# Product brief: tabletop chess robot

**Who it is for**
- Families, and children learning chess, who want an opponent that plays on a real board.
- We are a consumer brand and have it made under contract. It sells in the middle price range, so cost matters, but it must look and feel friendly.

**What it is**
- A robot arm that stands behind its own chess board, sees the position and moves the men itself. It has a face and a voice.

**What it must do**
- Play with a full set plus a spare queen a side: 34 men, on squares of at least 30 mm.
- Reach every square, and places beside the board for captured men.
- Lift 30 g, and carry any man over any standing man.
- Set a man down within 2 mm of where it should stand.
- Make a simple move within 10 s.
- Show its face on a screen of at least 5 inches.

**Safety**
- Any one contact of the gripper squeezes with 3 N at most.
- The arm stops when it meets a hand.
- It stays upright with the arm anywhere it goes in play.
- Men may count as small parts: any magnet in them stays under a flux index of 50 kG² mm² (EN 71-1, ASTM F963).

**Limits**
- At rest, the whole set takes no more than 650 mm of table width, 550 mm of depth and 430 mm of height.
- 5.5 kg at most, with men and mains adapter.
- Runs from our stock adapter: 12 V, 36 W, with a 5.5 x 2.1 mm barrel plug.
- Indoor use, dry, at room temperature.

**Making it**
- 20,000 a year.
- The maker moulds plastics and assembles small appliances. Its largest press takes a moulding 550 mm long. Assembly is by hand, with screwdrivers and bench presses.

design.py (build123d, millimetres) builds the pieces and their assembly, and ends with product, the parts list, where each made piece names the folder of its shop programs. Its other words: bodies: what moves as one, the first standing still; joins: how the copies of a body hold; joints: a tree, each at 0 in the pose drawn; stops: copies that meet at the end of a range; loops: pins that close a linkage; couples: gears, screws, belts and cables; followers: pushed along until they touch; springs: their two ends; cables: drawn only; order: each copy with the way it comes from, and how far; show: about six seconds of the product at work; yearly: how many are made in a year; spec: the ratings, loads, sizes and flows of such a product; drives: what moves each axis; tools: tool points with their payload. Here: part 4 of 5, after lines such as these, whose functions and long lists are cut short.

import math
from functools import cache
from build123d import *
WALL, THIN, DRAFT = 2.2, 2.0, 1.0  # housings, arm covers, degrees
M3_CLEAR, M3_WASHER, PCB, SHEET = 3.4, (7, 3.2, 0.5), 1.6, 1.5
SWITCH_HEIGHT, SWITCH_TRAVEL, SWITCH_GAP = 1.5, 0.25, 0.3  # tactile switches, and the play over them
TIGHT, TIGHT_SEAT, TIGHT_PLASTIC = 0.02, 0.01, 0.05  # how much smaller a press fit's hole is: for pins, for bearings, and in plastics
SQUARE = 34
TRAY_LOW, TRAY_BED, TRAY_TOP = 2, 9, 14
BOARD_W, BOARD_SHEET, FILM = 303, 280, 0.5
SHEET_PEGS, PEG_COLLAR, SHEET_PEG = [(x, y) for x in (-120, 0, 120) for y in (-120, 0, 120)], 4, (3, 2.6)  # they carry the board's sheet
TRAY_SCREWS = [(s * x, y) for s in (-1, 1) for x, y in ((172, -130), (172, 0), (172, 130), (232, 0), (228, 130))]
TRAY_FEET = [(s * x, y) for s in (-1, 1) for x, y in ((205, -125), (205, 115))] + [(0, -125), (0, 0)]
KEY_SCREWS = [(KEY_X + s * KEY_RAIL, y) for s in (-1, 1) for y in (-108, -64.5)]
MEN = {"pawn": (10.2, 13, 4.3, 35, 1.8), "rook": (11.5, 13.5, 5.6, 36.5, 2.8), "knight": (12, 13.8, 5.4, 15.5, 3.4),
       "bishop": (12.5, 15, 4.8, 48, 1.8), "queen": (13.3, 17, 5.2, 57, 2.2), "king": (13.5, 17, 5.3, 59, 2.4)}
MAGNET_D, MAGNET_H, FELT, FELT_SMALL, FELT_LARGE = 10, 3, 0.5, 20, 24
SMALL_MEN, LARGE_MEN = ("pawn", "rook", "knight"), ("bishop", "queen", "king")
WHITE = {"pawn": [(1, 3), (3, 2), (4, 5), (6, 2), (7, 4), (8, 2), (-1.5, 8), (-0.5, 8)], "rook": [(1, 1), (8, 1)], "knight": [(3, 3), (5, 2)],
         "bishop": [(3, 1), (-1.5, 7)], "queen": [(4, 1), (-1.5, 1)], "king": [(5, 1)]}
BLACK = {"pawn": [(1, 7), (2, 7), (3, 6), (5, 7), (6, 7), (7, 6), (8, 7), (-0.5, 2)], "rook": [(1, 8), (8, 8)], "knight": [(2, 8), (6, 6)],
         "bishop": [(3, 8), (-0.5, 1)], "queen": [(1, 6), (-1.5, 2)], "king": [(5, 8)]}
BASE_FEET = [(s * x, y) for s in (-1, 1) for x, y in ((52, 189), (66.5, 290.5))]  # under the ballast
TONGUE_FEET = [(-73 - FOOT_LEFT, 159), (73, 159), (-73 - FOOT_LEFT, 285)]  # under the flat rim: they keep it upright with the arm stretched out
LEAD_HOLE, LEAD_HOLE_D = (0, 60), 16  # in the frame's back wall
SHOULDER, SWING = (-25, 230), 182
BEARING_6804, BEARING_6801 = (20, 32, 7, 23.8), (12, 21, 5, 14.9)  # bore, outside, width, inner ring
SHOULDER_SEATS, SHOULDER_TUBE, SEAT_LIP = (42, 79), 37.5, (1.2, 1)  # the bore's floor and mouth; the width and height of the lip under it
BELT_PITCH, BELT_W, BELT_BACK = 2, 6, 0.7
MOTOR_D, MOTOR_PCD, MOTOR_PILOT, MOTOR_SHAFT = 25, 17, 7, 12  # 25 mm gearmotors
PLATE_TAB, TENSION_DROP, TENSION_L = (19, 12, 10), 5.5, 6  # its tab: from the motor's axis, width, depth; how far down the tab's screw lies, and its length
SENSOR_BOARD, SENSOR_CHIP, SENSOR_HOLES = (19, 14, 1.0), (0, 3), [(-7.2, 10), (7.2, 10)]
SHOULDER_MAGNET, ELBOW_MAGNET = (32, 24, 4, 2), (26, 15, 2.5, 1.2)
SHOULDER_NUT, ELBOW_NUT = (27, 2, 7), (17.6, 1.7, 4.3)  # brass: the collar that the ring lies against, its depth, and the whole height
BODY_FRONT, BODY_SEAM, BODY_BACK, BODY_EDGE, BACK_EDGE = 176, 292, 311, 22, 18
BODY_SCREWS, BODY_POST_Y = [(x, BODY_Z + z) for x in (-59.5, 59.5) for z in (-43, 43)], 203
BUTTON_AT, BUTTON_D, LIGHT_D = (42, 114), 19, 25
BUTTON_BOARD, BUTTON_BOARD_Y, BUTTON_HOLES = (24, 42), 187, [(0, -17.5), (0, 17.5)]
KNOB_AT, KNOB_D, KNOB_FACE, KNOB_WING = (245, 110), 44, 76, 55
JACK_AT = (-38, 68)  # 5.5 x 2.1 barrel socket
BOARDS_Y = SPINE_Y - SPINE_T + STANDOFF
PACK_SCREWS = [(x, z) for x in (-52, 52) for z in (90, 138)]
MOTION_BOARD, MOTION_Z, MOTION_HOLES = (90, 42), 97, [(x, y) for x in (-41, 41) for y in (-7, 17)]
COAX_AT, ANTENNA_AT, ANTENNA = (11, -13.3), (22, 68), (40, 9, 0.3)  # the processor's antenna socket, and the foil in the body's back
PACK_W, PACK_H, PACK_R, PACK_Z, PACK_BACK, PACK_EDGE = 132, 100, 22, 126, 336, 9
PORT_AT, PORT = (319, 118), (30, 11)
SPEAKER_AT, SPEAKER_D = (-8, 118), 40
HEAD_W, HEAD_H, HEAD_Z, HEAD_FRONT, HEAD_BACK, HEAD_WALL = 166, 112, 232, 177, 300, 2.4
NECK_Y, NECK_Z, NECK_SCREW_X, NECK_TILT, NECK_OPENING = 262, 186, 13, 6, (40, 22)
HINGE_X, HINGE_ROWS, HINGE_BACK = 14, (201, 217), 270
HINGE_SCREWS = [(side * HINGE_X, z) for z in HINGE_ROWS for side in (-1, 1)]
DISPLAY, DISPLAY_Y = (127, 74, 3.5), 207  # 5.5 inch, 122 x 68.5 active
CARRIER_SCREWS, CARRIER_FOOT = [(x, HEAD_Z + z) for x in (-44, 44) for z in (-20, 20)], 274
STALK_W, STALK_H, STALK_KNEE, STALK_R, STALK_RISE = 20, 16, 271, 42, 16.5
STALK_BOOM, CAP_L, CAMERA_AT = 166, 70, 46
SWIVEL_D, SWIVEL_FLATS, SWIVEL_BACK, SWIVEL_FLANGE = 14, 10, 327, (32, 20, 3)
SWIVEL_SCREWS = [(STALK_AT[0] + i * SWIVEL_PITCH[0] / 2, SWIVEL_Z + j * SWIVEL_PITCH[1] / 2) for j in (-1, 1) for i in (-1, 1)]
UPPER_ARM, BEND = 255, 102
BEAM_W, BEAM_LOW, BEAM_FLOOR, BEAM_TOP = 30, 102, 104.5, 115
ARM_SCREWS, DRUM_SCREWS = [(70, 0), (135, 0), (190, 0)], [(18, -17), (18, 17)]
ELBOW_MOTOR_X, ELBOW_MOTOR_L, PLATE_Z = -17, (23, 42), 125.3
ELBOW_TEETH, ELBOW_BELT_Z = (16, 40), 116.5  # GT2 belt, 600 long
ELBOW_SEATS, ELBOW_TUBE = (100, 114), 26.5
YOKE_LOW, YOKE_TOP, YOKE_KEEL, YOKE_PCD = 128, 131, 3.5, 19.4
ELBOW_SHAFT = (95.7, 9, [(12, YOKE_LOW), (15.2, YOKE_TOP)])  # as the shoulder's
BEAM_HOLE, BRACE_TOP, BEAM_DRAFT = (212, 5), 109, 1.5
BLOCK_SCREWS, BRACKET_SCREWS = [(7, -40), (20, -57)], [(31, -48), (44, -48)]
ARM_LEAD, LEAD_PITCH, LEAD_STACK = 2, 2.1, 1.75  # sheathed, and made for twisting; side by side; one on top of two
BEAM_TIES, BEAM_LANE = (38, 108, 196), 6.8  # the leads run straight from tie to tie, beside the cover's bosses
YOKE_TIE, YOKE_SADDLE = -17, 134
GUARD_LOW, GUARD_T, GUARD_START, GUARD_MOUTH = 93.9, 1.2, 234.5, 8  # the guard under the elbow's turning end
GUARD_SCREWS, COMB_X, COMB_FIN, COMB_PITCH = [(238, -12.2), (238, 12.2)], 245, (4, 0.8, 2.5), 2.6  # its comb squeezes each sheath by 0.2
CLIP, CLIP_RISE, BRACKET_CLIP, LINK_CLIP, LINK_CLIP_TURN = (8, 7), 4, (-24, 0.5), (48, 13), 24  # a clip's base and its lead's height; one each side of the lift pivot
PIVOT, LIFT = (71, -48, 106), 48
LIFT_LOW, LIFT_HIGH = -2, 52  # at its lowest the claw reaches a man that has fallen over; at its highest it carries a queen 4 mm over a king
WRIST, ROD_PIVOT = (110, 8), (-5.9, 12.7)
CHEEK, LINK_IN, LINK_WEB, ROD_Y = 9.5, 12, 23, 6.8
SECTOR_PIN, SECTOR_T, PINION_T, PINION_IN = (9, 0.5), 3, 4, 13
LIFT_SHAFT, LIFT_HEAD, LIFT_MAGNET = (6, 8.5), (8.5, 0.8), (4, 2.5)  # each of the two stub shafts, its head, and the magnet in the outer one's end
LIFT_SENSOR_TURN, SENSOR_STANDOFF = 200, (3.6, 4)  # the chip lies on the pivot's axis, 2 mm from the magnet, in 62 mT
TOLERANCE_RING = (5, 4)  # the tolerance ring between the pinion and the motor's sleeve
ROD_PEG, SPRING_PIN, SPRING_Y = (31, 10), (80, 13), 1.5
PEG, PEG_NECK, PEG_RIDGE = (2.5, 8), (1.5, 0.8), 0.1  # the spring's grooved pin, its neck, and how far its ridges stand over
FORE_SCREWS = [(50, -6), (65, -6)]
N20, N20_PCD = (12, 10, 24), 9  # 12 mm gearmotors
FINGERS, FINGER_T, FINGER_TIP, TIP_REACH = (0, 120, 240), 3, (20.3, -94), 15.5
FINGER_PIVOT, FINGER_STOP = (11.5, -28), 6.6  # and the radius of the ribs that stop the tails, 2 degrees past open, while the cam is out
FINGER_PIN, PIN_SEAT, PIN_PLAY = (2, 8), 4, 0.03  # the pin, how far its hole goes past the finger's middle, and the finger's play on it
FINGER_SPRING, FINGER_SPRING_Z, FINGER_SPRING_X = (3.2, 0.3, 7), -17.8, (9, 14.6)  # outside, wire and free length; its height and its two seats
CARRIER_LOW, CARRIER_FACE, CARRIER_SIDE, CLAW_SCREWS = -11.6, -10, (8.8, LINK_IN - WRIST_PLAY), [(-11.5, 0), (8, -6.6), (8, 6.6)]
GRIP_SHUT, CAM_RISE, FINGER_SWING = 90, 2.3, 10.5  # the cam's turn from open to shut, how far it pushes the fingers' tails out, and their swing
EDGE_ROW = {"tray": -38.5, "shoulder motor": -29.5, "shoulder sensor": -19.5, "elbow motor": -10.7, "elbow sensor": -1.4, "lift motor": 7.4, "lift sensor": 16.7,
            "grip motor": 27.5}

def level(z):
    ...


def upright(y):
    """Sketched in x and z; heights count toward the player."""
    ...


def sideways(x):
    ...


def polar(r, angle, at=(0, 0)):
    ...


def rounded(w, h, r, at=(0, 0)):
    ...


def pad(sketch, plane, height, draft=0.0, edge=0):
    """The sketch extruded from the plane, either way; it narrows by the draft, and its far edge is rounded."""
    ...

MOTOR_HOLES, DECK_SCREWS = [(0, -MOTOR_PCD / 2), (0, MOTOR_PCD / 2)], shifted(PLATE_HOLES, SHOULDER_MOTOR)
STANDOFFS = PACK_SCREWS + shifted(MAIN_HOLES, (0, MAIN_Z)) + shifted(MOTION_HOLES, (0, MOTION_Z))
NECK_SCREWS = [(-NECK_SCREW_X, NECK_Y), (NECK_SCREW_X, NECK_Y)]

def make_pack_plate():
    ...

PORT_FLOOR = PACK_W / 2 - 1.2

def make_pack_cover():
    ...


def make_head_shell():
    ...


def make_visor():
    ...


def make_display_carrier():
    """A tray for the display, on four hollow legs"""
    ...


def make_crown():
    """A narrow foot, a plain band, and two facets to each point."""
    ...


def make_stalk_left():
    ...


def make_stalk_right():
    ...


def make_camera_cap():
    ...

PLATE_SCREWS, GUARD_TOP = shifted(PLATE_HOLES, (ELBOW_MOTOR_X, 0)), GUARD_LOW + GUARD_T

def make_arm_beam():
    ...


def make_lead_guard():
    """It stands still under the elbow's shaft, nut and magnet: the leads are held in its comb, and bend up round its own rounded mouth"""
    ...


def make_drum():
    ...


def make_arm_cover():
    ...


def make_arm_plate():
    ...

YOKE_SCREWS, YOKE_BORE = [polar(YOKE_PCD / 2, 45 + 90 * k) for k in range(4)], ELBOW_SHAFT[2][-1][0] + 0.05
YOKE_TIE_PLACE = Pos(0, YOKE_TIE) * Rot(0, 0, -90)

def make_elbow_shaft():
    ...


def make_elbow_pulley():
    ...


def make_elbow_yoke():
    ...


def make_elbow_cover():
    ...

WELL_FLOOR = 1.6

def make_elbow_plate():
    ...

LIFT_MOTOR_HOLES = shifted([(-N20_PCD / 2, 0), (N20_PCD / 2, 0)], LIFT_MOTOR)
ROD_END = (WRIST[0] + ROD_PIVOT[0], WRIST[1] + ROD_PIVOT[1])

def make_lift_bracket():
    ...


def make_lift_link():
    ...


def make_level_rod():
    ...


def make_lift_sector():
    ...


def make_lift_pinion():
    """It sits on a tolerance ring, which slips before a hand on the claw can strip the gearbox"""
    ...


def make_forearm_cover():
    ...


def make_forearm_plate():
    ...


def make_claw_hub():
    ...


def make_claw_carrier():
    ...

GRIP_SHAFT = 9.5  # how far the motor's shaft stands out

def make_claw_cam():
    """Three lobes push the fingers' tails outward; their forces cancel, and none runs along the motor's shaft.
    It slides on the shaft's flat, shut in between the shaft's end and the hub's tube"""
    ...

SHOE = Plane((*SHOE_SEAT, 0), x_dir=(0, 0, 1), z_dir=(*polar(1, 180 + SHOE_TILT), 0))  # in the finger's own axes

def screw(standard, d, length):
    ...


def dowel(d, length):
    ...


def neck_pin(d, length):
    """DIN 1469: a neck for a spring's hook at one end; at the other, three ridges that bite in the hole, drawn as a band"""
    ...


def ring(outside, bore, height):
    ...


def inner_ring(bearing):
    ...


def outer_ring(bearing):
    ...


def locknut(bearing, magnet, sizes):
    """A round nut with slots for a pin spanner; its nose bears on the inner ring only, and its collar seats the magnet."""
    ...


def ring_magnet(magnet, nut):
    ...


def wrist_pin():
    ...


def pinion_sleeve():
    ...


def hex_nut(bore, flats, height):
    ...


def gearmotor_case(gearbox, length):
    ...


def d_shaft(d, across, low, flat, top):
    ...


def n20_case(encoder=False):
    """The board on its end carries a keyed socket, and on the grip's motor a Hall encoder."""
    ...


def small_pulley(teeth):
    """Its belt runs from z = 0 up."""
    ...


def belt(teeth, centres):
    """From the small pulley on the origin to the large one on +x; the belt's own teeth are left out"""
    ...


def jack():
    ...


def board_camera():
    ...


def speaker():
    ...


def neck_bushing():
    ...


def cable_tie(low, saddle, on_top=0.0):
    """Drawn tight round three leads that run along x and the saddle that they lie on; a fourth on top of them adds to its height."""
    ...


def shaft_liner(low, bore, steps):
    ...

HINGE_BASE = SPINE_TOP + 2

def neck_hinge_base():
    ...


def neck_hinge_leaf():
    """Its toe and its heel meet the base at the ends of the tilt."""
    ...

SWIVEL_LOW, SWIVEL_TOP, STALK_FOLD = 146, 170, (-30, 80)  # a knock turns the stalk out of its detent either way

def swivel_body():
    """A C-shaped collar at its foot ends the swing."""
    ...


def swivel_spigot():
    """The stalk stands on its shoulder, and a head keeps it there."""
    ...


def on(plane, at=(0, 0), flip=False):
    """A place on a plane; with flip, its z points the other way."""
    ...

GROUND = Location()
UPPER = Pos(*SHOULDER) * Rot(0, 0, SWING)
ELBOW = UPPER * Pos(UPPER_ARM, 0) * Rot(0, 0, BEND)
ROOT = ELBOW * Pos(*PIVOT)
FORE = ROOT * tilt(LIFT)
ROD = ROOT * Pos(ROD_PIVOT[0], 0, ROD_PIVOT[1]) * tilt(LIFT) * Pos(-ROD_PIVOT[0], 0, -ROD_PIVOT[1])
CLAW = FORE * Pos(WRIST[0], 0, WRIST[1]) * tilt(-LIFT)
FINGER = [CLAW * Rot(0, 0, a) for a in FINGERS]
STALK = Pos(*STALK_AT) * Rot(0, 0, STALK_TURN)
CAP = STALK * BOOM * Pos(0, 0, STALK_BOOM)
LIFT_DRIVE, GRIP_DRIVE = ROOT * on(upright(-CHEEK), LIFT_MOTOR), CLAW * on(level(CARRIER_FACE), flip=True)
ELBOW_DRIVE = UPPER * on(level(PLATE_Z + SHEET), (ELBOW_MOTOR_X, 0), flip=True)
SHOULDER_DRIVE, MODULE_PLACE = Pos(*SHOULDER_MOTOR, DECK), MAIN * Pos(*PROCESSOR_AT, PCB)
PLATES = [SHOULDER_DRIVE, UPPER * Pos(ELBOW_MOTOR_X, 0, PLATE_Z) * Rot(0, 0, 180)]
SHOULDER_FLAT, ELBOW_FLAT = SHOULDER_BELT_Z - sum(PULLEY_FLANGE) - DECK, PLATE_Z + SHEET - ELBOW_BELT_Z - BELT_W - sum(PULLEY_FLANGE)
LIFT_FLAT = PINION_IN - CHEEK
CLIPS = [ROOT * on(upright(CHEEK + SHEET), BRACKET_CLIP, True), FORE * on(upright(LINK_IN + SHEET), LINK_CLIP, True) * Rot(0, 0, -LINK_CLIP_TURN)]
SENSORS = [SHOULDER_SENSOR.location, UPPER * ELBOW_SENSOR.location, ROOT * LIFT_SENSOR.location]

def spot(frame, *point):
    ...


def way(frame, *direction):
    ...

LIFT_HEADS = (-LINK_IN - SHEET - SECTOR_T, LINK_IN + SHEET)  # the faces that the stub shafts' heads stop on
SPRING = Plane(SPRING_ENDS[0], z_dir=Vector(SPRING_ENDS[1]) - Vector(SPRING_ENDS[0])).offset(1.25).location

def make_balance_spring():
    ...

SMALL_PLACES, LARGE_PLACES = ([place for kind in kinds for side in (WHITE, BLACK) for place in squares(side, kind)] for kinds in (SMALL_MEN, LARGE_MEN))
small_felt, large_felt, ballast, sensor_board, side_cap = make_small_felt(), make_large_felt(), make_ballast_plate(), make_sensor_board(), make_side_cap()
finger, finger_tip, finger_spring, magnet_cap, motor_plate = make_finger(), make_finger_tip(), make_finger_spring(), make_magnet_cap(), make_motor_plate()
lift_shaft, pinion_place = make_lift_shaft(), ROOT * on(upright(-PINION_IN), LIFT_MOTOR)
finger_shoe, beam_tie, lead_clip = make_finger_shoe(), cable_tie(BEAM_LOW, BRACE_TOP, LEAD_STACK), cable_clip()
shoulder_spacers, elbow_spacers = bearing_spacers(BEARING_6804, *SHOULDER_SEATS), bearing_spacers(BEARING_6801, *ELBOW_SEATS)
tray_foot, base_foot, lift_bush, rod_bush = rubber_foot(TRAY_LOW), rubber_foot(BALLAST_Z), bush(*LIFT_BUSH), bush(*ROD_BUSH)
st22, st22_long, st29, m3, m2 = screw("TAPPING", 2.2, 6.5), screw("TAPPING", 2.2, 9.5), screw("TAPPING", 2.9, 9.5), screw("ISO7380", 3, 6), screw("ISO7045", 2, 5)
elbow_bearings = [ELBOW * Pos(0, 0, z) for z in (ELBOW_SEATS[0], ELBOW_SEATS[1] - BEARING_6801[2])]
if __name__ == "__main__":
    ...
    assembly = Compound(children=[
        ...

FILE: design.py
        on(upright(BODY_BACK - WALL), ANTENNA_AT) * pad(rounded(*ANTENNA[:2], 1), level(0), ANTENNA[2]),  # Antenna-1
        *[on(upright(BODY_POST_Y + 2.4), at, True) * screw("TAPPING", 2.9, 13) for at in BODY_SCREWS],  # Body screw
        on(upright(BODY_BACK), JACK_AT, True) * jack(),  # Power jack-1
        on(upright(BODY_BACK - WALL), JACK_AT) * hex_nut(8, 10, 2),  # Jack nut-1
        make_pack_plate(),  # Pack plate-1
        make_pack_cover(),  # Pack cover-1
        *[on(upright(BODY_BACK + 2 * THIN), at, True) * ring(*M3_WASHER) for at in PACK_SCREWS],  # Pack washer
        *[on(upright(BODY_BACK + 2 * THIN + M3_WASHER[2]), at, True) * screw("ISO7045", 3, 35) for at in PACK_SCREWS],  # Pack screw
        *[on(sideways(side * PORT_FLOOR), PORT_AT, side < 0) * Rot(0, 0, 90) * side_cap for side in (-1, 1)],  # Side cap
        on(upright(PACK_BACK - WALL), SPEAKER_AT, True) * speaker(),  # Speaker-1
        swivel_body(),  # Stalk swivel-1
        swivel_spigot(),  # Stalk swivel spigot-1
        *[on(upright(SWIVEL_BACK - SWIVEL_FLANGE[2]), at) * st29 for at in SWIVEL_SCREWS],  # Swivel screw
        STALK * make_stalk_left(),  # Stalk left-1
        STALK * make_stalk_right(),  # Stalk right-1
        CAP * make_camera_cap(),  # Camera cap-1
        CAP * on(sideways(-3.5), (0, CAMERA_AT)) * board_camera(),  # Board camera-1
        neck_bushing(),  # Neck bushing-1
        neck_hinge_base(),  # Neck hinge-1
        neck_hinge_leaf(),  # Neck hinge leaf-1
        *[Pos(*at, HINGE_BASE) * m3 for at in NECK_SCREWS],  # Neck screw
        make_head_shell(),  # Head shell-1
        *[on(upright(HINGE_BACK - 2), at) * st29 for at in HINGE_SCREWS],  # Head screw
        make_display_carrier(),  # Display carrier-1
        *[on(upright(CARRIER_FOOT - THIN), at) * st29 for at in CARRIER_SCREWS],  # Display screw
        on(upright(DISPLAY_Y + DISPLAY[2]), (0, HEAD_Z)) * pad(rounded(*DISPLAY[:2], 1.5), level(0), DISPLAY[2]),  # Display-1
        make_visor(),  # Visor-1
        make_crown(),  # Crown-1

        UPPER * make_arm_beam(),  # Arm beam-1
        UPPER * make_drum(),  # Drum-1
        *[UPPER * on(level(BEAM_LOW - THIN), at, True) * screw("ISO7380", 3, 8) for at in DRUM_SCREWS],  # Drum screw
        *[UPPER * Pos(*at, PLATE_Z + SHEET) * m3 for at in PLATE_SCREWS],  # Motor plate screw
        ELBOW_DRIVE * gearmotor_case(*ELBOW_MOTOR_L),  # Elbow motor-1
        ELBOW_DRIVE * d_shaft(4, 3.5, -6, ELBOW_FLAT, MOTOR_SHAFT),  # Elbow motor shaft-1
        *[ELBOW_DRIVE * Pos(*at, SHEET) * screw("ISO7380", 3, 5) for at in MOTOR_HOLES],  # Elbow motor screw
        UPPER * on(level(ELBOW_BELT_Z + BELT_W), (ELBOW_MOTOR_X, 0), True) * small_pulley(ELBOW_TEETH[0]),  # Elbow motor pulley-1
        UPPER * Pos(ELBOW_MOTOR_X, 0, ELBOW_BELT_Z) * belt(ELBOW_TEETH, UPPER_ARM - ELBOW_MOTOR_X),  # Elbow belt-1
        *[UPPER * Pos(x, BEAM_LANE) * beam_tie for x in BEAM_TIES],  # Beam tie
        UPPER * make_lead_guard(),  # Lead guard-1
        *[UPPER * on(level(GUARD_LOW), at, True) * m2 for at in GUARD_SCREWS],  # Guard screw
        UPPER * make_arm_cover(),  # Arm cover-1
        UPPER * make_arm_plate(),  # Arm plate-1
        *[UPPER * on(level(BEAM_LOW - THIN), at, True) * screw("TAPPING", 2.9, 13) for at in ARM_SCREWS],  # Arm screw
        *[place * outer_ring(BEARING_6801) for place in elbow_bearings],  # Elbow bearing outer
        *[place * inner_ring(BEARING_6801) for place in elbow_bearings],  # Elbow bearing inner
        ELBOW * elbow_spacers[0],  # Elbow spacer-1
        ELBOW * elbow_spacers[1],  # Elbow outer spacer-1
        ELBOW * make_elbow_shaft(),  # Elbow shaft-1
        ELBOW * shaft_liner(*ELBOW_SHAFT),  # Elbow liner-1
        ELBOW * make_elbow_pulley(),  # Elbow pulley-1
        ELBOW * Pos(0, 0, ELBOW_SEATS[0]) * locknut(BEARING_6801, ELBOW_MAGNET, ELBOW_NUT),  # Elbow nut-1
        ELBOW * Pos(0, 0, ELBOW_SEATS[0]) * ring_magnet(ELBOW_MAGNET, ELBOW_NUT),  # Elbow magnet-1
        ELBOW * make_elbow_yoke(),  # Elbow yoke-1
        *[ELBOW * Pos(*at, YOKE_TOP) * screw("ISO7045", 2, 6) for at in YOKE_SCREWS],  # Yoke screw
        ELBOW * YOKE_TIE_PLACE * cable_tie(YOKE_LOW, YOKE_SADDLE),  # Yoke tie-1
        ELBOW * make_elbow_cover(),  # Elbow cover-1
        ELBOW * make_elbow_plate(),  # Elbow plate-1
        *[ELBOW * on(level(YOKE_LOW - WELL_FLOOR), at, True) * st22_long for at in BLOCK_SCREWS],  # Elbow cover screw

        ROOT * make_lift_bracket(),  # Lift bracket-1
        *[ELBOW * Pos(*at, YOKE_TOP + SHEET) * m3 for at in BRACKET_SCREWS],  # Bracket screw
        *[ROOT * on(upright(side * (CHEEK + SHEET)), flip=side > 0) * lift_bush for side in (-1, 1)],  # Lift bush
        LIFT_DRIVE * n20_case(),  # Lift motor-1
        LIFT_DRIVE * d_shaft(3, 2.5, -4, LIFT_FLAT, 10),  # Lift motor shaft-1
        *[ROOT * on(upright(-CHEEK - SHEET), at) * screw("ISO7045", 1.6, 3) for at in LIFT_MOTOR_HOLES],  # Lift motor screw
        pinion_place * pinion_sleeve(),  # Pinion sleeve-1
        pinion_place * ring(TOLERANCE_RING[0], TOLERANCE_RING[1] - TIGHT_PLASTIC, PINION_T),  # Tolerance ring-1
        pinion_place * make_lift_pinion(),  # Lift pinion-1
        *[SENSORS[2] * Pos(*at, SENSOR_BOARD[2]) * ring(SENSOR_STANDOFF[0], 2, SENSOR_STANDOFF[1] + SHEET) for at in SENSOR_HOLES],  # Sensor standoff
        *[SENSORS[2] * on(level(0), at, True) * m2 for at in SENSOR_HOLES],  # Lift sensor screw
        FORE * make_lift_link(),  # Lift link-1
        FORE * on(upright(-LINK_IN - SHEET)) * make_lift_sector(),  # Lift sector-1
        *[FORE * on(upright(y), flip=y > 0) * lift_shaft for y in LIFT_HEADS],  # Lift shaft
        FORE * on(upright(-LINK_IN), SECTOR_PIN) * dowel(2.5, 4),  # Sector pin-1
        FORE * on(upright(LIFT_HEADS[0] + LIFT_SHAFT[1])) * dowel(*LIFT_MAGNET),  # Lift magnet-1
        ROD * on(upright(ROD_Y + SHEET)) * make_level_rod(),  # Level rod-1
        *[ROD * place * rod_bush for place in (on(upright(ROD_Y + SHEET), ROD_PIVOT, True), on(upright(ROD_Y), ROD_END))],  # Rod bush
        ROOT * on(upright(-CHEEK - SHEET), ROD_PIVOT, True) * dowel(3, 26),  # Rod pivot-1
        ROOT * on(upright(-CHEEK), ROD_PIVOT, True) * ring(5, 3.1, 16),  # Rod spacer-1
        ROD * on(upright(ROD_Y + SHEET), ROD_PEG) * neck_pin(*PEG),  # Spring peg-1
        FORE * on(upright(14), SPRING_PIN) * dowel(2.5, 28),  # Spring pin-1
        SPRING * make_balance_spring(),  # Balance spring-1
        *[place * lead_clip for place in CLIPS],  # Lead clip
        FORE * make_forearm_cover(),  # Forearm cover-1
        FORE * make_forearm_plate(),  # Forearm plate-1
        *[FORE * on(level(LINK_WEB - THIN), at, True) * st22_long for at in FORE_SCREWS],  # Forearm screw
        *[FORE * on(upright(side * (LINK_IN + SHEET)), WRIST, side > 0) * wrist_pin() for side in (-1, 1)],  # Wrist pin

        CLAW * make_claw_carrier(),  # Claw carrier-1
        CLAW * on(upright(CARRIER_SIDE[1] - 0.2), ROD_PIVOT) * dowel(3, 6),  # Rod pin-1
        GRIP_DRIVE * n20_case(encoder=True),  # Grip motor-1
        GRIP_DRIVE * d_shaft(3, 2.5, -4, 2, GRIP_SHAFT),  # Grip motor shaft-1
        *[CLAW * on(level(CARRIER_LOW), (x, 0), True) * screw("ISO7045", 1.6, 3) for x in (-N20_PCD / 2, N20_PCD / 2)],  # Grip motor screw
        CLAW * make_claw_cam(),  # Claw cam-1
        CLAW * make_claw_hub(),  # Claw hub-1
        *[CLAW * Pos(*at, CARRIER_FACE) * st22 for at in CLAW_SCREWS],  # Claw screw
        *[place * on(upright(0)) * finger for place in FINGER],  # Finger
        *[place * on(upright(0)) * SHOE.location * finger_shoe for place in FINGER],  # Finger shoe
        *[place * on(upright(PIN_SEAT), FINGER_PIVOT) * dowel(*FINGER_PIN) for place in FINGER],  # Finger pin
        *[place * on(sideways(FINGER_SPRING_X[0]), (0, FINGER_SPRING_Z)) * finger_spring for place in FINGER],  # Finger spring
        *[place * finger_tip for place in FINGER],  # Finger tip
    ])


# ---------------------------------------------------------------- the product

def one(*names):
    return [f"{name}-1" for name in names]


def many(name, count):
    return [f"{name}-{k + 1}" for k in range(count if isinstance(count, int) else len(count))]


def made(material, finish, *names):
    return {name: {"folder": name.lower().replace(" ", "_"), "material": material, "finish": finish} for name in names}


def standard(size, *names):
    return {name: {"bought": size} for name in names}


def unit(name, finish, material, grams, **more):
    return {"bought": name, "finish": finish, "material": material, "grams": grams, **more}


def thread(d, pitch, start, end, male=False):
    return {"male": male, "d": d, "pitch": pitch, "from": list(start), "to": list(end)}


def put(copies, source=None, travel=30):
    copies = [copies] if isinstance(copies, str) else copies
    return {"put": copies, "from": list(source), "travel": travel} if source else {"put": copies}


def join(kind, first, *others):
    return [[first, other, kind] for other in others]


def hinge(name, carrier, body, frame, at, axis, **more):
    return {"name": name, "type": "hinge", "on": carrier, "moves": body, "at": spot(frame, *at), "axis": way(frame, *axis), **more}


def lead(d, colours, *stretches):
    """Wires side by side along stretches of (body, frame, corners), each corner rounded as widely as its neighbours allow."""
    width = d * len(colours)
    bodies, corners = zip(*[(body, Vector(spot(frame, *p))) for body, frame, path in stretches for p in path])
    runs = [b - a for a, b in zip(corners, corners[1:])]
    bends = [0] + [math.tan(math.radians(a.get_angle(b)) / 2) + 1e-6 for a, b in zip(runs, runs[1:])] + [0]
    radii = [0] + [min(4 * max(d, ARM_LEAD), *(0.96 * runs[i].length / (bends[i] + bends[i + 1]) for i in (k - 1, k))) for k in range(1, len(runs))] + [0]
    points = [(bodies[0], corners[0], runs[0])]
    for k in range(1, len(runs)):
        points += [(bodies[k], corners[k] + run.normalized() * (side * radii[k] * bends[k]), run) for side, run in ((-1, runs[k - 1]), (1, runs[k]))]
    points.append((bodies[-1], corners[-1], runs[-1]))
    sides = [runs[0].cross(Vector(0, 1, 0) if abs(runs[0].normalized().Y) < 0.7 else Vector(0, 0, 1)).normalized()]
    for (_, _, a), (_, _, b) in zip(points, points[1:]):
        sides.append(sides[-1].rotate(Axis((0, 0, 0), a.cross(b)), a.get_angle(b)) if a.get_angle(b) > 0.01 else sides[-1])
    return [{"d": d, "finish": f"{colour} rubber", "through": [[body, list(p + side * (d * (k + 0.5) - width / 2)),
        list(run.normalized())] for (body, p, run), side in zip(points, sides)]}
            for k, colour in enumerate(colours)]


WHITE_ABS, BLACK_ABS, TRAY_ABS, GREY_ABS = "#ebe8e3 plastic", "#101012 plastic", "#dedcd5 plastic", "#27282b plastic"
ABOVE, BELOW, AHEAD, BEHIND, RIGHT, LEFT = (0, 0, 1), (0, 0, -1), (0, -1, 0), (0, 1, 0), (1, 0, 0), (-1, 0, 0)
INBOARD, OUTBOARD = way(ROOT, 0, 1, 0), way(ROOT, 0, -1, 0)
MAN_NAMES = [copy for kind in SMALL_MEN + LARGE_MEN for colour, side in (("White", WHITE), ("Black", BLACK)) for copy in many(f"{colour} {kind}", side[kind])]
MAGNETS, CAPS, FELTS = many("Chessman magnet", MAN_NAMES), many("Magnet cap", MAN_NAMES), many("Small felt", SMALL_PLACES) + many("Large felt", LARGE_PLACES)
UNDER_MEN = ["Left inlay-1" if place.position.X < -BOARD_W / 2 else "Chess board-1" for place in SMALL_PLACES + LARGE_PLACES]
MOVED = MAN_NAMES.index("Black pawn-7")
# The tips close in the waist under a man's lower bead, so each kind is picked at a height of its own: a king 4 mm higher than a pawn
PICK_LIFTS = {kind: math.degrees(math.asin((TRAY_TOP + FELT + bead - 2.3 - FINGER_TIP[1] - PIVOT[2]) / math.hypot(*WRIST)) - math.atan2(WRIST[1], WRIST[0]))
              for kind, (_, bead, *_) in MEN.items()}
MOVE_ARC, PICK_LIFT, PICK_GRIP = 20, PICK_LIFTS["pawn"], 71
MOVE_R = SQUARE / math.sin(math.radians(MOVE_ARC / 2))
MOVE_CENTRE = (3.5 * SQUARE + MOVE_R * math.cos(math.radians(MOVE_ARC / 2)), 1.5 * SQUARE)
SHOULDER_GEARMOTOR = "DC gear motor 25 mm 370 12 V 47:1 160 rpm 0.5 A, output in two ball bearings, 80 N radial"
ELBOW_GEARMOTOR = "DC gear motor 25 mm 310 12 V 103:1 90 rpm 0.2 A, output in two ball bearings, 80 N radial"
LIFT_GEARMOTOR = "DC gear motor N20 12 V 380:1 85 rpm 0.3 A with 2-way JST SH socket"
GRIP_GEARMOTOR = "DC gear motor N20 12 V 298:1 100 rpm 0.2 A with Hall encoder and 6-way JST SUR socket"
MOTOR_THREADS = [thread(3, 0.5, (*at, 0), (*at, -5)) for at in MOTOR_HOLES]
N20_THREADS = [thread(1.6, 0.35, (x, 0, 0), (x, 0, -2.5)) for x in (-N20_PCD / 2, N20_PCD / 2)]

PIECES = {
    **made("ABS", TRAY_ABS, "Tray top", "Tray bottom"),
    **made("silicone", "#dedcd5 rubber", "Key plate"),
    **made("ABS", "#ecece8 plastic", "Chess board"),
    **made("PC", "#d8dcd2 plastic", "Left inlay", "Right inlay"),
    **{f"{colour} {kind}": {"folder": kind, "material": "ABS", "finish": finish} for kind in MEN for colour, finish in (("White", "#e9d6a8 plastic"),
        ("Black", "#5c3020 plastic"))},
    **made("felt", "dark grey felt", "Small felt", "Large felt"),
    **made("ABS", WHITE_ABS, "Body front", "Body rear", "Pack cover", "Side cap", "Volume knob", "Head shell", "Stalk left", "Stalk right", "Camera cap",
           "Arm cover", "Arm plate", "Elbow cover", "Elbow plate", "Forearm cover", "Forearm plate", "Slot end"),
    **made("ABS", BLACK_ABS, "Foot", "Pack plate", "Power button", "Display carrier", "Slot screen", "Magnet cap"),
    **made("ABS", GREY_ABS, "Drum", "Claw hub"),
    **made("PC", "#0b0b0f plastic", "Visor", "Chest window"),
    **made("PC", "#d9e85a plastic", "Light ring"),
    **made("PC", "clear", "Crown"),
    **made("acetal (POM)", GREY_ABS, "Claw carrier", "Claw cam"),
    **made("PA6-GF30", "#47494c plastic", "Finger"),
    **made("PA6", "white plastic", "Finger shoe", "Lead guard"),
    **made("TPU", "#47494c rubber", "Finger tip"),
    **made("aluminium A380", "aluminium", "Frame", "Arm beam", "Elbow yoke"),
    **made("galvanised steel DX51D", "zinc steel", "Board sheet", "Ballast plate", "Spine", "Motor plate", "Lift bracket", "Lift link", "Level rod"),
    **made("free-cutting steel 11SMnPb30", "blackened steel", "Shoulder shaft", "Elbow shaft"),
    **made("sintered steel", "steel", "Shoulder pulley", "Elbow pulley", "Lift sector", "Lift pinion"),
    **made("stainless steel 303", "stainless steel", "Lift shaft"),
    **made("stainless steel 304", "stainless steel", "Balance spring", "Finger spring"),
    **made("FR4", "green plastic", "Key board", "Link board", "Sensor board", "Main board", "Motion board", "Button board"),
    **standard("TAPPING 2.2x6.5", "Key board screw", "Tray screw", "Link board screw", "Button board screw", "Claw screw"),
    **standard("TAPPING 2.2x9.5", "Elbow cover screw", "Forearm screw"),
    **standard("TAPPING 2.9x9.5", "Head screw", "Display screw", "Swivel screw"),
    **standard("TAPPING 2.9x13", "Body screw", "Arm screw"),
    **standard("TAPPING 2.9x16", "Foot screw"),
    **standard("ISO7380 M3x5", "Shoulder motor screw", "Elbow motor screw"),
    **standard("ISO7380 M3x6", "Shoulder plate screw", "Spine screw", "Deck screw", "Neck screw", "Board screw", "Motor plate screw", "Bracket screw"),
    **standard(f"ISO7380 M3x{TENSION_L}", "Tension screw"),
    **standard("ISO7380 M3x8", "Drum screw"),
    **standard("ISO7380 M3x12", "Frame screw"),
    **standard("ISO7045 M3x35", "Pack screw"),
    **standard("ISO7089 M3", "Pack washer"),
    **standard("ISO7045 M2x5", "Sensor screw", "Lift sensor screw", "Guard screw"),
    **standard("ISO7045 M2x6", "Yoke screw"),
    **standard("ISO7045 M1.6x3", "Lift motor screw", "Grip motor screw"),
    **standard("STANDOFF M3x8", "Standoff"),
    **standard("CLINCH M3", "Deck nut", "Neck nut"),
    **standard("ISO2338 3x26", "Rod pivot"),
    **standard("ISO2338 2.5x4", "Sector pin"),
    **standard("ISO2338 2.5x28", "Spring pin"),
    **standard("BEARING 6804", "Shoulder bearing outer", "Shoulder bearing inner"),
    **standard("BEARING 6801", "Elbow bearing outer", "Elbow bearing inner"),
    **standard("FOOT 10x2", "Tray foot"),
    **standard("FOOT 10x3", "Base foot"),
    **standard("JACK 5.5x2.1", "Power jack"),
    "Chessman magnet": unit("ferrite disc magnet 10 x 3, isotropic Y10T, Br 0.22 T", "#3a3a3c plastic", "ferrite", 1.1),
    "Sheet washer": unit("push-on retaining washer for a 3 mm peg", "blackened steel", "spring steel", 0.1),
    "Jack nut": unit("panel nut M8 x 1", "nickel", "brass C360", 0.6, threads=[thread(8, 1, (0, 0, 0), (0, 0, 2))]),
    "Tray socket": unit("USB-C receptacle, 16 pins", "steel", "steel", 0.5),
    "Tray plug": unit("USB-C plug, moulded on its lead", "black plastic", "PVC", 2),
    "Lead relief": unit("strain relief, moulded on the tray's lead", "black plastic", "PVC", 0.2),
    "Shoulder motor": unit(SHOULDER_GEARMOTOR, "zinc steel", "steel", 85, threads=MOTOR_THREADS),
    "Shoulder motor shaft": unit(SHOULDER_GEARMOTOR, "steel", "steel", 2),
    "Elbow motor": unit(ELBOW_GEARMOTOR, "zinc steel", "steel", 62, threads=MOTOR_THREADS),
    "Elbow motor shaft": unit(ELBOW_GEARMOTOR, "steel", "steel", 2),
    "Lift motor": unit(LIFT_GEARMOTOR, "brass", "steel", 10, threads=N20_THREADS),
    "Lift motor shaft": unit(LIFT_GEARMOTOR, "steel", "steel", 1),
    "Grip motor": unit(GRIP_GEARMOTOR, "brass", "steel", 11, threads=N20_THREADS),
    "Grip motor shaft": unit(GRIP_GEARMOTOR, "steel", "steel", 1),
    "Pinion sleeve": unit("shaft adapter 3 mm D bore x 4 x 4", "steel", "steel", 0.2),
    "Tolerance ring": unit("tolerance ring 4 x 5 x 4, slips at 0.2 N m", "steel", "stainless spring steel 301", 0.1),
    "Shoulder motor pulley": unit("timing pulley GT2 18 teeth, 4 mm D bore", "aluminium", "aluminium 6061-T6", 2),
    "Elbow motor pulley": unit("timing pulley GT2 16 teeth, 4 mm D bore", "aluminium", "aluminium 6061-T6", 2),
    "Shoulder belt": unit("timing belt GT2 200 x 6", "black rubber", "rubber", 2),
    "Elbow belt": unit("timing belt GT2 600 x 6", "black rubber", "rubber", 5),
    "Shoulder spacer": unit("inner bearing spacer 20 x 22 x 23, of a matched pair", "steel", "steel", 11),
    "Shoulder outer spacer": unit("outer bearing spacer 29.6 x 31.9 x 23, of a matched pair", "steel", "steel", 20),
    "Elbow spacer": unit("inner bearing spacer 12 x 14 x 4, of a matched pair", "steel", "steel", 1.2),
    "Elbow outer spacer": unit("outer bearing spacer 18.6 x 20.9 x 4, of a matched pair", "steel", "steel", 2.2),
    "Shoulder nut": unit("slotted round locknut M20 x 1 with collar", "brass", "brass C360", 9, threads=[thread(20, 1, (0, 0, 0), (0, 0, -SHOULDER_NUT[2]))]),
    "Elbow nut": unit("slotted round locknut M12 x 1 with collar", "brass", "brass C360", 3, threads=[thread(12, 1, (0, 0, 0), (0, 0, -ELBOW_NUT[2]))]),
    "Shoulder magnet": unit("ring magnet 32 x 24 x 4, magnetised across", "nickel", "neodymium", 10.5),
    "Elbow magnet": unit("ring magnet 26 x 15 x 2.5, magnetised across", "nickel", "neodymium", 6.6),
    "Lift magnet": unit("disc magnet 4 x 2.5, magnetised across", "nickel", "neodymium", 0.24),
    # The sheet flows into the groove under a clinched part's head and locks it both ways; head and groove are left off
    "Sensor standoff": unit("self-clinching standoff M2 x 5.5", "stainless steel", "stainless steel 303", 0.3,
                            threads=[thread(2, 0.4, (0, 0, 0), (0, 0, SENSOR_STANDOFF[1] + SHEET))]),
    "Lift bush": unit("flanged plain bush 6 x 7.5 x 3", "dark grey plastic", "acetal (POM)", 0.15),
    "Rod bush": unit("flanged plain bush 3 x 4.5 x 2.2", "dark grey plastic", "acetal (POM)", 0.05),
    "Spring peg": unit("grooved pin with neck DIN 1469 2.5 x 8", "steel", "steel", 0.3),
    # The knurls of these three pins and of the encoder's shaft stand about 0.1 over the size that is drawn
    "Rod pin": unit("pin 3 x 6, knurled at one end", "steel", "stainless steel 303", 0.3),
    "Wrist pin": unit("headed pin 3 x 6, knurled under the head", "steel", "stainless steel 303", 0.45),
    "Finger pin": unit("pin 2 x 8, knurled at one end", "steel", "stainless steel 303", 0.2),
    "Rod spacer": unit("nylon spacer 3 x 5 x 16", "white plastic", "PA6", 0.2),
    "Power switch": unit("tactile switch 5.2 x 5.2 x 1.5, 12 V 50 mA", "steel", "PA6", 0.05),
    "Power switch plunger": unit("tactile switch 5.2 x 5.2 x 1.5, 12 V 50 mA", "brass", "brass C260", 0.02),
    "Frame bushing": unit("nylon cable bushing for a 16 mm hole", "black plastic", "PA6", 0.15),
    "Spine bushing": unit("nylon cable bushing for a 16 mm hole", "black plastic", "PA6", 0.1),
    "Neck bushing": unit("oval nylon cable bushing for a 16 x 9 slot", "black plastic", "PA6", 0.1),
    "Beam tie": unit("cable tie 2.5 x 100", "white plastic", "PA6", 0.2),
    "Yoke tie": unit("cable tie 2.5 x 100", "white plastic", "PA6", 0.2),
    "Lead clip": unit("self-adhesive cable clip 8 x 7 for a 2 mm lead", "white plastic", "PA6", 0.15),
    "Shoulder liner": unit("flanged nylon sleeve 14 x 13 x 76.5", "white plastic", "PA6", 1.8),
    "Elbow liner": unit("flanged nylon sleeve 9 x 8 x 35.3", "white plastic", "PA6", 0.6),
    "Processor": unit("vision processor module 30 x 30 with memory, flash, audio codec and two-band radio, 5 V 3 W", "nickel", "epoxy", 5),
    "Antenna": unit("self-adhesive foil antenna 2.4 and 5 GHz, 40 x 9, with coaxial lead and plug", "black plastic", "PET", 0.6),
    "Heat sink": unit("heat sink 24 x 24 x 10 with thermal tape", "black aluminium", "aluminium 6063-T6", 6),
    "Volume encoder": unit("rotary encoder EC11, 20 detents, knurled 6 mm split shaft", "zinc steel", "steel", 4, threads=[thread(7, 0.75, (0, 0, 0), (0, 0, 5.5), True)]),
    "Volume encoder shaft": unit("rotary encoder EC11, 20 detents, knurled 6 mm split shaft", "aluminium", "aluminium 6061-T6", 1),
    "Encoder nut": unit("panel nut M7 x 0.75", "zinc steel", "steel", 1, threads=[thread(7, 0.75, (0, 0, 0), (0, 0, 2))]),
    "Chest camera": unit("USB camera module 8 mm 5 V 0.3 W", "black plastic", "PC", 1),
    "Board camera": unit("wide-angle USB camera module 8 mm 5 V 0.4 W", "black plastic", "PC", 1.5),
    "Microphone": unit("electret microphone 4 x 2.7", "aluminium", "aluminium 6061-T6", 0.2),
    "Speaker": unit("speaker 40 mm 4 ohm 3 W", "black plastic", "steel", 25),
    "Display": unit("display 5.5 inch 1280 x 720, two-lane MIPI DSI, 5 V 1.5 W", "#16305c glass", "glass", 62),
    "Neck hinge": unit("torque hinge 0.5 N m", "zinc steel", "steel", 14),
    "Neck hinge leaf": unit("torque hinge 0.5 N m", "zinc steel", "steel", 24),
    "Stalk swivel": unit("hollow torque swivel 0.3 N m with detent", "zinc steel", "zinc", 27),
    "Stalk swivel spigot": unit("hollow torque swivel 0.3 N m with detent", "zinc steel", "zinc", 31),
}

BODIES = {
    "base": one("Frame"),
    "shoulder rotor": one("Shoulder motor shaft", "Shoulder motor pulley"),
    "upper arm": one("Arm beam", "Shoulder shaft", "Shoulder liner", "Shoulder pulley", "Shoulder spacer", "Shoulder nut", "Shoulder magnet", "Drum", "Elbow outer spacer",
                     "Elbow motor", "Elbow belt", "Arm cover", "Arm plate", "Lead guard")
    + many("Shoulder bearing inner", 2) + many("Drum screw", 2) + many("Motor plate screw", 2) + many("Elbow motor screw", 2) + many("Arm screw", ARM_SCREWS)
    + many("Elbow bearing outer", 2) + many("Beam tie", BEAM_TIES) + many("Guard screw", GUARD_SCREWS)
    + ["Motor plate-2", "Tension screw-2", "Sensor board-2", "Sensor screw-3", "Sensor screw-4"],
    "elbow rotor": one("Elbow motor shaft", "Elbow motor pulley"),
    "elbow block": one("Elbow yoke", "Elbow shaft", "Elbow liner", "Elbow pulley", "Elbow spacer", "Elbow nut", "Elbow magnet", "Elbow cover", "Elbow plate",
                       "Lift bracket", "Lift motor", "Rod pivot", "Rod spacer", "Yoke tie", "Lead clip")
    + many("Elbow bearing inner", 2) + many("Yoke screw", 4) + many("Elbow cover screw", 2) + many("Bracket screw", 2) + many("Lift bush", 2) + many("Lift motor screw", 2)
    + many("Sensor standoff", 2) + many("Lift sensor screw", 2) + ["Sensor board-3"],
    "lift rotor": one("Lift motor shaft", "Pinion sleeve", "Tolerance ring", "Lift pinion"),
    "forearm": one("Lift link", "Lift sector", "Sector pin", "Lift magnet", "Spring pin", "Balance spring", "Forearm cover",
                   "Forearm plate") + many("Lift shaft", 2) + many("Forearm screw", 2) + many("Wrist pin", 2) + ["Lead clip-2"],
    "rod": one("Level rod", "Spring peg") + many("Rod bush", 2),
    "claw": one("Claw carrier", "Claw hub", "Rod pin", "Grip motor") + many("Grip motor screw", 2) + many("Claw screw", CLAW_SCREWS) + many("Finger pin", 3)
    + many("Finger spring", 3),
    "cam": one("Grip motor shaft", "Claw cam"),
    **{f"finger {k}": [f"Finger-{k}", f"Finger tip-{k}", f"Finger shoe-{k}"] for k in (1, 2, 3)},
    "head": one("Head shell", "Neck hinge leaf", "Display carrier", "Display", "Visor", "Crown") + many("Head screw", HINGE_SCREWS) + many("Display screw", 4),
    "stalk": one("Stalk swivel spigot", "Stalk left", "Stalk right", "Camera cap", "Board camera"),
    "knob": one("Volume encoder shaft", "Volume knob"),
    "button": one("Power button"),
    "plunger": one("Power switch plunger"),
    "pawn": [MAN_NAMES[MOVED], MAGNETS[MOVED], CAPS[MOVED], FELTS[MOVED]],
}

# Machine screws and both locknuts go in with medium thread locker, the bearings' outer rings and all three motors' wheels with retaining compound.
# The visor, display, speaker, window and heat sink are held by adhesive tape, which is cut and renewed for service;
JOINS = [
    *join("glue", "Tray top-1", *one("Left inlay", "Right inlay", "Lead relief")),
    *join("glue", "Tray bottom-1", *many("Tray foot", TRAY_FEET)),
    *join("press", "Chess board-1", *many("Sheet washer", SHEET_PEGS)),
    *join("rests", "Chess board-1", "Tray top-1"),
    *join("rests", "Tray bottom-1", "Foot-1"),
    *[[man, part, "glue"] for man, magnet, felt in zip(MAN_NAMES, MAGNETS, FELTS) for part in (magnet, felt)],
    *[[man, cap, "weld"] for man, cap in zip(MAN_NAMES, CAPS)],
    *[[cap, felt, "glue"] for cap, felt in zip(CAPS, FELTS)],
    *[[felt, under, "rests"] for felt, under in zip(FELTS, UNDER_MEN) if felt != FELTS[MOVED]],  # on the board their magnets hold them too
    *join("glue", "Ballast plate-1", *many("Base foot", BASE_FEET)),
    *join("glue", "Foot-1", *many("Base foot", BASE_FEET + TONGUE_FEET)[len(BASE_FEET):]),
    *join("press", "Frame-1", "Frame bushing-1", *many("Shoulder bearing outer", 2)),
    *join("press", "Spine-1", *one("Neck bushing", "Spine bushing", "Deck nut"), *many("Neck nut", NECK_SCREWS), *many("Standoff", STANDOFFS)),
    *join("solder", "Link board-1", "Tray socket-1"),
    *join("press", "Tray socket-1", "Tray plug-1"),  # the socket's springs hold the plug, which a hand pulls out
    *join("solder", "Main board-1", "Processor-1"),
    *join("solder", "Button board-1", "Power switch-1"),
    *join("glue", "Processor-1", "Heat sink-1"),
    *join("glue", "Body front-1", *one("Chest window", "Chest camera", "Microphone", "Light ring")),
    *join("glue", "Body rear-1", *one("Slot end", "Slot screen", "Antenna")),
    *join("glue", "Pack cover-1", "Speaker-1", *many("Side cap", 2)),
    *join("press", "Volume encoder shaft-1", "Volume knob-1"),
    *join("glue", "Stalk left-1", *one("Stalk right", "Stalk swivel spigot", "Board camera", "Camera cap")),
    *join("glue", "Visor-1", *one("Head shell", "Crown")),
    *join("glue", "Display carrier-1", "Display-1"),
    *join("glue", "Shoulder motor shaft-1", "Shoulder motor pulley-1"),
    *join("glue", "Elbow motor shaft-1", "Elbow motor pulley-1"),
    *join("press", "Shoulder shaft-1", "Shoulder bearing inner-2", *one("Arm beam", "Shoulder pulley", "Shoulder liner")),
    *join("glue", "Shoulder nut-1", "Shoulder magnet-1"),
    *join("press", "Arm beam-1", *many("Elbow bearing outer", 2)),
    *join("press", "Elbow shaft-1", "Elbow bearing inner-2", *one("Elbow pulley", "Elbow liner")),
    *join("glue", "Elbow nut-1", "Elbow magnet-1"),
    *join("tie", "Arm beam-1", *many("Beam tie", BEAM_TIES)),
    *join("tie", "Elbow yoke-1", "Yoke tie-1"),
    *join("glue", "Lift bracket-1", "Lead clip-1"),
    *join("glue", "Lift link-1", "Lead clip-2"),
    *join("press", "Lift bracket-1", "Rod pivot-1", *many("Lift bush", 2), *many("Sensor standoff", 2)),
    *join("glue", "Lift motor shaft-1", "Pinion sleeve-1"),
    *join("press", "Tolerance ring-1", *one("Pinion sleeve", "Lift pinion")),
    *join("press", "Lift link-1", *one("Sector pin", "Spring pin"), *many("Lift shaft", 2), *many("Wrist pin", 2)),
    *join("press", "Lift sector-1", *one("Lift shaft", "Sector pin")),
    *join("glue", "Lift shaft-1", "Lift magnet-1"),
    *join("press", "Level rod-1", "Spring peg-1", *many("Rod bush", 2)),
    *join("press", "Claw carrier-1", "Rod pin-1"),
    *join("press", "Claw hub-1", *many("Finger pin", 3)),
    *[[f"Finger-{k}", f"Finger shoe-{k}", "glue"] for k in (1, 2, 3)],
    *[[f"Finger-{k}", f"Finger tip-{k}", "glue"] for k in (1, 2, 3)],
]

JOINTS = [
    hinge("shoulder", "base", "upper arm", UPPER, (0, 0, sum(SHOULDER_SEATS) / 2), ABOVE, range=[143 - SWING, 293 - SWING]),
    hinge("shoulder rotor", "base", "shoulder rotor", SHOULDER_DRIVE, (0, 0, 0), ABOVE),
    hinge("elbow", "upper arm", "elbow block", ELBOW, (0, 0, sum(ELBOW_SEATS) / 2), ABOVE, range=[10 - BEND, 180 - BEND]),
    hinge("elbow rotor", "upper arm", "elbow rotor", ELBOW_DRIVE, (0, 0, 0), BELOW),
    hinge("lift", "elbow block", "forearm", ROOT, (0, 0, 0), AHEAD, range=[LIFT_LOW - LIFT, LIFT_HIGH - LIFT]),
    hinge("lift rotor", "elbow block", "lift rotor", LIFT_DRIVE, (0, 0, 0), ABOVE),
    hinge("rod", "elbow block", "rod", ROOT, (ROD_PIVOT[0], ROD_Y, ROD_PIVOT[1]), AHEAD),
    hinge("wrist", "forearm", "claw", CLAW, (0, 0, 0), AHEAD),
    hinge("grip", "claw", "cam", GRIP_DRIVE, (0, 0, 0), ABOVE, range=[0, GRIP_SHUT]),
    *[hinge(f"finger {k + 1}", "claw", f"finger {k + 1}", place, (FINGER_PIVOT[0], 0, FINGER_PIVOT[1]), BEHIND, range=[0, FINGER_SWING])
      for k, place in enumerate(FINGER)],
    hinge("neck", "base", "head", GROUND, (0, NECK_Y, NECK_Z), LEFT, range=[0, NECK_TILT], holds_by=one("Neck hinge", "Neck hinge leaf")),
    hinge("stalk", "base", "stalk", STALK, (0, 0, SWIVEL_TOP), ABOVE, range=list(STALK_FOLD), holds_by=one("Stalk swivel", "Stalk swivel spigot")),
    hinge("volume", "base", "knob", GROUND, (KNOB_WING, *KNOB_AT), RIGHT, holds_by=one("Volume encoder", "Volume encoder shaft")),
    *[{"name": name, "type": "slide", "on": "base", "moves": body, "at": [BUTTON_AT[0], y, BUTTON_AT[1]], "axis": list(BEHIND), "range": [0, play + SWITCH_TRAVEL]}
      for name, body, y, play in (("power", "button", BODY_FRONT + 4, SWITCH_GAP), ("switch", "plunger", BUTTON_BOARD_Y - 1, 0))],
    {"name": "pawn", "type": "turn-slide", "on": "base", "moves": "pawn", "at": [*MOVE_CENTRE, TRAY_TOP], "axis": list(ABOVE),
     "range": {"slide": [0, 80], "turn": [0, MOVE_ARC]}, "loose": True},
]

ORDER = [
    {"group": "grip drive", "steps": [
        put("Claw carrier-1"), put(one("Grip motor", "Grip motor shaft"), ABOVE, 50), put(many("Grip motor screw", 2), BELOW)]},
    *[{"group": f"finger {k}", "steps": [put(f"Finger-{k}"), put(f"Finger shoe-{k}", way(place * on(upright(0)) * SHOE.location, 0, 0, 1), 10)]} for k, place in enumerate(FINGER, 1)],
    {"group": "claw", "steps": [
        put("Claw hub-1"),
        *[step for k, place in enumerate(FINGER, 1) for step in (put(f"@finger {k}", way(place, 0.5, 0, -1), 25), put(f"Finger pin-{k}", way(place, 0, -1, 0), 22),
            put(f"Finger spring-{k}", ABOVE), put(f"Finger tip-{k}", BELOW))],
        put("Claw cam-1", ABOVE),  # in plain view, with its lug at the stop; its chamfer pushes the shoes back off the tails' ribs
        put("@grip drive", ABOVE, 40), put(many("Claw screw", CLAW_SCREWS), ABOVE)]},
    {"group": "sector", "steps": [put("Lift sector-1"), put(one("Lift shaft", "Sector pin"), OUTBOARD), put("Lift magnet-1", INBOARD)]},
    {"group": "pinion", "steps": [put("Lift pinion-1"), put("Tolerance ring-1", OUTBOARD), put("Pinion sleeve-1", OUTBOARD)]},
    {"group": "rod", "steps": [put("Level rod-1"), put("Rod bush-1", INBOARD), put("Rod bush-2", OUTBOARD), put("Spring peg-1", OUTBOARD)]},
    {"group": "lift", "steps": [
        put("Lift bracket-1"), put(["Lift bush-1", *many("Sensor standoff", 2)], OUTBOARD), put("Lift bush-2", INBOARD), put(one("Lift motor", "Lift motor shaft"), INBOARD, 45),
        put(many("Lift motor screw", 2), OUTBOARD), put("@pinion", OUTBOARD),
        put("Rod spacer-1", ABOVE), put("@rod", ABOVE, 60), put("Lift link-1", ABOVE, 60), put("Rod pivot-1", INBOARD),
        put("@sector", OUTBOARD), put("Lift shaft-2", INBOARD),  # an anvil between the bracket's cheeks backs each press
        {"put": ["Sensor board-3"], "path": [way(ROOT, 0, 3, 0), [0, 0, -30]]}, put(many("Lift sensor screw", 2), INBOARD),
        put("Spring pin-1", OUTBOARD), put("Balance spring-1", way(FORE, 0, 0, -1)), put(many("Lead clip", CLIPS), INBOARD),
        put("@claw", BELOW, 60), put("Wrist pin-1", OUTBOARD), put(["Wrist pin-2", "Rod pin-1"], INBOARD)]},
    {"group": "elbow drive", "steps": [
        put("Motor plate-2"), put("Tension screw-2", way(PLATES[1], 1, 0, 0)),
        put(one("Elbow motor", "Elbow motor shaft"), ABOVE), put(many("Elbow motor screw", 2), BELOW), put("Elbow motor pulley-1", BELOW)]},
    {"group": "shoulder drive", "steps": [
        put("Motor plate-1"), put("Tension screw-1", RIGHT),
        put(one("Shoulder motor", "Shoulder motor shaft"), BELOW), put(many("Shoulder motor screw", 2), ABOVE), put("Shoulder motor pulley-1", ABOVE)]},
    {"group": "elbow shaft", "steps": [put("Elbow shaft-1"), put("Elbow pulley-1", BELOW, 40), put("Elbow liner-1", ABOVE, 40)]},
    {"group": "arm", "steps": [
        put("Arm beam-1"), put("Shoulder shaft-1", ABOVE, 80), put("Shoulder liner-1", ABOVE, 80), put(["Elbow bearing outer-1", "Elbow bearing inner-1"], ABOVE),
        put(one("Elbow spacer", "Elbow outer spacer"), ABOVE), put(["Elbow bearing outer-2", "Elbow bearing inner-2"], ABOVE),
        put("@elbow shaft", ABOVE, 40), put("Elbow nut-1", BELOW), put("Elbow magnet-1", BELOW), put("Sensor board-2", BELOW),
        put(["Sensor screw-3", "Sensor screw-4"], BELOW), put("Lead guard-1", BELOW), put(many("Guard screw", GUARD_SCREWS), BELOW),
        put("Drum-1", BELOW, 100), put(many("Drum screw", 2), BELOW), put("Shoulder pulley-1", BELOW, 60),
        put("@elbow drive", ABOVE),
        {"put": ["Elbow belt-1"], "in_place": "wound"},  # a closed belt, slipped over both pulleys with the motor slid forward
        put(many("Motor plate screw", 2), ABOVE, 50),  # once the tension screw has drawn the belt up
        {"put": many("Beam tie", BEAM_TIES), "in_place": "tied"}, put("Arm cover-1", ABOVE, 50),  # the leads are tied down in the beam before its cover goes on
        put("Elbow yoke-1", ABOVE), put(many("Yoke screw", 4), ABOVE), put("@lift", way(ROOT, 1, 0, 0), 60), put(many("Bracket screw", 2), ABOVE),
        {"put": ["Yoke tie-1"], "in_place": "tied"},  # once their plugs have gone up the elbow's shaft; tied at mid range, they twist 85 degrees each way
        put("Arm plate-1", BELOW), put(many("Arm screw", ARM_SCREWS), BELOW),  # it shuts them into the guard's comb
        {"put": ["Forearm plate-1"], "path": [way(ROOT, -6, 0, -40), [0, 0, -90]]}, put("Elbow cover-1", ABOVE, 130), put("Elbow plate-1", BELOW, 50),
        put(many("Elbow cover screw", 2), BELOW, 60),
        put("Forearm cover-1", ABOVE, 130), put(many("Forearm screw", 2), way(FORE, 0, 0, -1), 40)]},
    {"group": "spine", "steps": [
        put("Spine-1"), put("Deck nut-1", ABOVE, 10), put(many("Neck nut", NECK_SCREWS), BELOW, 10), put(many("Standoff", STANDOFFS), AHEAD, 12),
        put("Neck bushing-1", BELOW, 10), put("Spine bushing-1", AHEAD, 10), put(one("Volume encoder", "Volume encoder shaft"), LEFT),
        put("Encoder nut-1", RIGHT),
        put("Motion board-1", BEHIND), put("Main board-1", BEHIND), put("Processor-1", BEHIND), put("Heat sink-1", BEHIND), put(many("Board screw", 8), BEHIND)]},
    {"group": "link", "steps": [put("Link board-1"), put("Tray socket-1", ABOVE)]},
    {"group": "foot", "steps": [put("Foot-1"), put("@link", BELOW), put(many("Link board screw", 2), BELOW)]},
    {"group": "button", "steps": [put("Button board-1"), put(one("Power switch", "Power switch plunger"), AHEAD)]},
    {"group": "chest", "steps": [
        put("Body front-1"), put("Chest window-1", AHEAD), put(one("Chest camera", "Microphone", "Light ring"), BEHIND, 130), put("Power button-1", BEHIND, 130),
        put("@button", BEHIND, 130), put(many("Button board screw", 2), BEHIND, 130)]},
    {"group": "back", "steps": [put("Body rear-1"), put("Power jack-1", BEHIND), put(one("Jack nut", "Slot end", "Antenna"), AHEAD), put("Slot screen-1", AHEAD)]},
    {"group": "stalk", "steps": [
        put("Stalk left-1"), put(one("Board camera", "Stalk swivel", "Stalk swivel spigot"), way(STALK, 0, -1, 0)), put("Stalk right-1", way(STALK, 0, -1, 0)),
        put("Camera cap-1", way(CAP, 0, 0, 1), 70)]},
    {"group": "pack", "steps": [
        put("Pack cover-1"), put("Speaker-1", AHEAD), put("@stalk", AHEAD), put(many("Swivel screw", SWIVEL_SCREWS), AHEAD),
        put("Side cap-1", LEFT), put("Side cap-2", RIGHT), put("Pack plate-1", AHEAD)]},
    {"group": "tray", "steps": [
        put("Tray top-1"), put(one("Left inlay", "Right inlay"), ABOVE), put("Key plate-1", BELOW), put("Key board-1", BELOW), put(many("Key board screw", KEY_SCREWS), BELOW),
        put("Lead relief-1", BELOW), put("Tray bottom-1", BELOW), put(many("Tray screw", TRAY_SCREWS) + many("Tray foot", TRAY_FEET), BELOW)]},
    {"group": "board", "steps": [put("Chess board-1"), put("Board sheet-1", BELOW), put(many("Sheet washer", SHEET_PEGS), BELOW)]},
    {"group": "men", "steps": [put(MAN_NAMES), put(MAGNETS, BELOW), put(CAPS, BELOW), put(FELTS, BELOW)]},
    put("Frame-1"), put("Frame bushing-1", BEHIND), put(["Shoulder bearing outer-1", "Shoulder bearing inner-1"], ABOVE, 50),
    put(one("Shoulder spacer", "Shoulder outer spacer"), ABOVE, 40), put(["Shoulder bearing outer-2", "Shoulder bearing inner-2"], ABOVE), put("@foot", ABOVE, 100),
    put("@shoulder drive", ABOVE, 60), put("@arm", ABOVE, 70), put("Shoulder nut-1", BELOW, 50), put("Shoulder magnet-1", BELOW, 50),
    {"put": ["Shoulder belt-1"], "in_place": "wound"},  # the closed belt hangs round the shaft as the arm goes in, and is only hooked on here
    put(many("Shoulder plate screw", DECK_SCREWS), ABOVE, 60),  # beside the drum, once the tension screw has drawn the belt up
    put("Sensor board-1", BELOW, 50), put(["Sensor screw-1", "Sensor screw-2"], BELOW, 50),
    put("@spine", BEHIND, 70), put(many("Spine screw", 2), ABOVE, 100), put("Deck screw-1", BELOW, 80),
    put("Ballast plate-2", BELOW), put("Ballast plate-1", BELOW), put(many("Frame screw", 4) + many("Foot screw", 4) + many("Base foot", BASE_FEET + TONGUE_FEET), BELOW),
    put(one("Neck hinge", "Neck hinge leaf"), ABOVE), put(many("Neck screw", 2), ABOVE, 60), put("Head shell-1", ABOVE, 55), put(many("Head screw", HINGE_SCREWS), AHEAD, 70),
    put("Display carrier-1", AHEAD, 70), put(many("Display screw", 4), AHEAD, 80), put("Display-1", AHEAD), put("Visor-1", AHEAD, 90), put("Crown-1", ABOVE),
    put("@chest", AHEAD, 130), put("@back", BEHIND, 120),  # the jack and the antenna are plugged in while it stands 90 mm off
    put(many("Body screw", 4), BEHIND, 125), put("Volume knob-1", RIGHT),
    put("@pack", BEHIND),  # held 90 mm off, camera and speaker are plugged in through the window; their slack goes back into the pack
    put(many("Pack washer", PACK_SCREWS), BEHIND), put(many("Pack screw", PACK_SCREWS), BEHIND, 60),
    put("@tray", ABOVE), put("Tray plug-1", RIGHT), put("@board", ABOVE), put("@men", ABOVE, 10),
]


def socket(frame, at, height, heading, length):
    """A lead's first stretch, straight out of its socket."""
    mouth = Vector(*at, height)
    return "base", frame, [tuple(mouth), tuple(mouth + Vector(heading) * length)]


def into_frame(name):
    """Down from the motion board's edge and in through the frame's back wall."""
    k, x = list(EDGE_ROW).index(name), -EDGE_ROW[name]
    y, (hx, hz) = BOARDS_Y + PCB + {"shoulder motor": 2.8, "grip motor": 0.9}.get(name, 1.5), polar(4.4, (-50, -5, 35, 70, 105, 140, 180, 225)[k], LEAD_HOLE)
    turn = [(x, 293, hz), (hx, 293, hz)] if abs(x - hx) > 12 else [(hx, 293, hz)]
    return "base", GROUND, [(x, y, MOTION_Z - MOTION_BOARD[1] / 2), *turn, (hx, 274, hz)]


def through_shoulder(name, x, y):
    """Under the shoulder's sensor and up the hollow shaft."""
    return into_frame(name), ("base", GROUND, [(-7 - 2 * (x + y), 266, 22 - x - y)]), ("base", UPPER, [(x, y, 22 - x - y)])


def along_beam(name, k):
    """The k-th of four leads, from the shoulder's shaft through the beam's ties; the last lies on top of the others."""
    start = LEAD_PITCH * (1.5 - k)
    y, z = BEAM_LANE + LEAD_PITCH * (1 - k if k < 3 else -0.5), BRACE_TOP + ARM_LEAD / 2 + LEAD_STACK * (k == 3)
    run = [(0.5, start, 113.8), (12, start, 113.6), (BEAM_TIES[0] - (12 if k < 3 else 4), y, z), (BEAM_TIES[-1] + 5, y, z)]
    return *through_shoulder(name, 0.5, start), ("upper arm", UPPER, run)


def through_elbow(name, k):
    """On down through the beam's floor, through the guard's comb, up the hollow elbow shaft, and under the yoke's tie."""
    comb, across, low, high = COMB_PITCH * (1 - k), LEAD_PITCH * (1 - k), GUARD_LOW - 1.5, YOKE_SADDLE + ARM_LEAD / 2
    under = [(216, BEAM_LANE + across - 0.8, 98.4), (227, across + 4, low + 0.4), (COMB_X - 5, comb, low), (COMB_X + 4, comb, low), (UPPER_ARM + 0.8, across, low)]
    over_yoke = [(across, 0.8, high), (across, YOKE_TIE - 6.5 + across / 2, high), (11 + across / 2, -33.3 + across, OVER_RIBS)]
    return *along_beam(name, k), ("upper arm", UPPER, under), ("elbow block", ELBOW, over_yoke)


def in_clip(body, place, before, after=4):
    return body, place, [(-before, 0, CLIP_RISE), (after, 0, CLIP_RISE)]


def round_knee():
    """Up the stalk and round its knee, along four tangents."""
    step = (90 - STALK_RISE) / 4
    return [(x, 0, z) for k in range(4) for x, z in [polar(STALK_R / math.cos(math.radians(step / 2)), 180 - step * (k + 0.5), (STALK_R, STALK_KNEE))]]


PAIR, RIBBON, BLACK_LEAD = ("red", "black"), ("red", "white", "yellow", "black"), ("black",)
GREY_LEAD, RED_LEAD, BLUE_LEAD = ("grey",), ("red",), ("blue",)  # six cores to a sensor, two to the lift's motor, six to the grip's
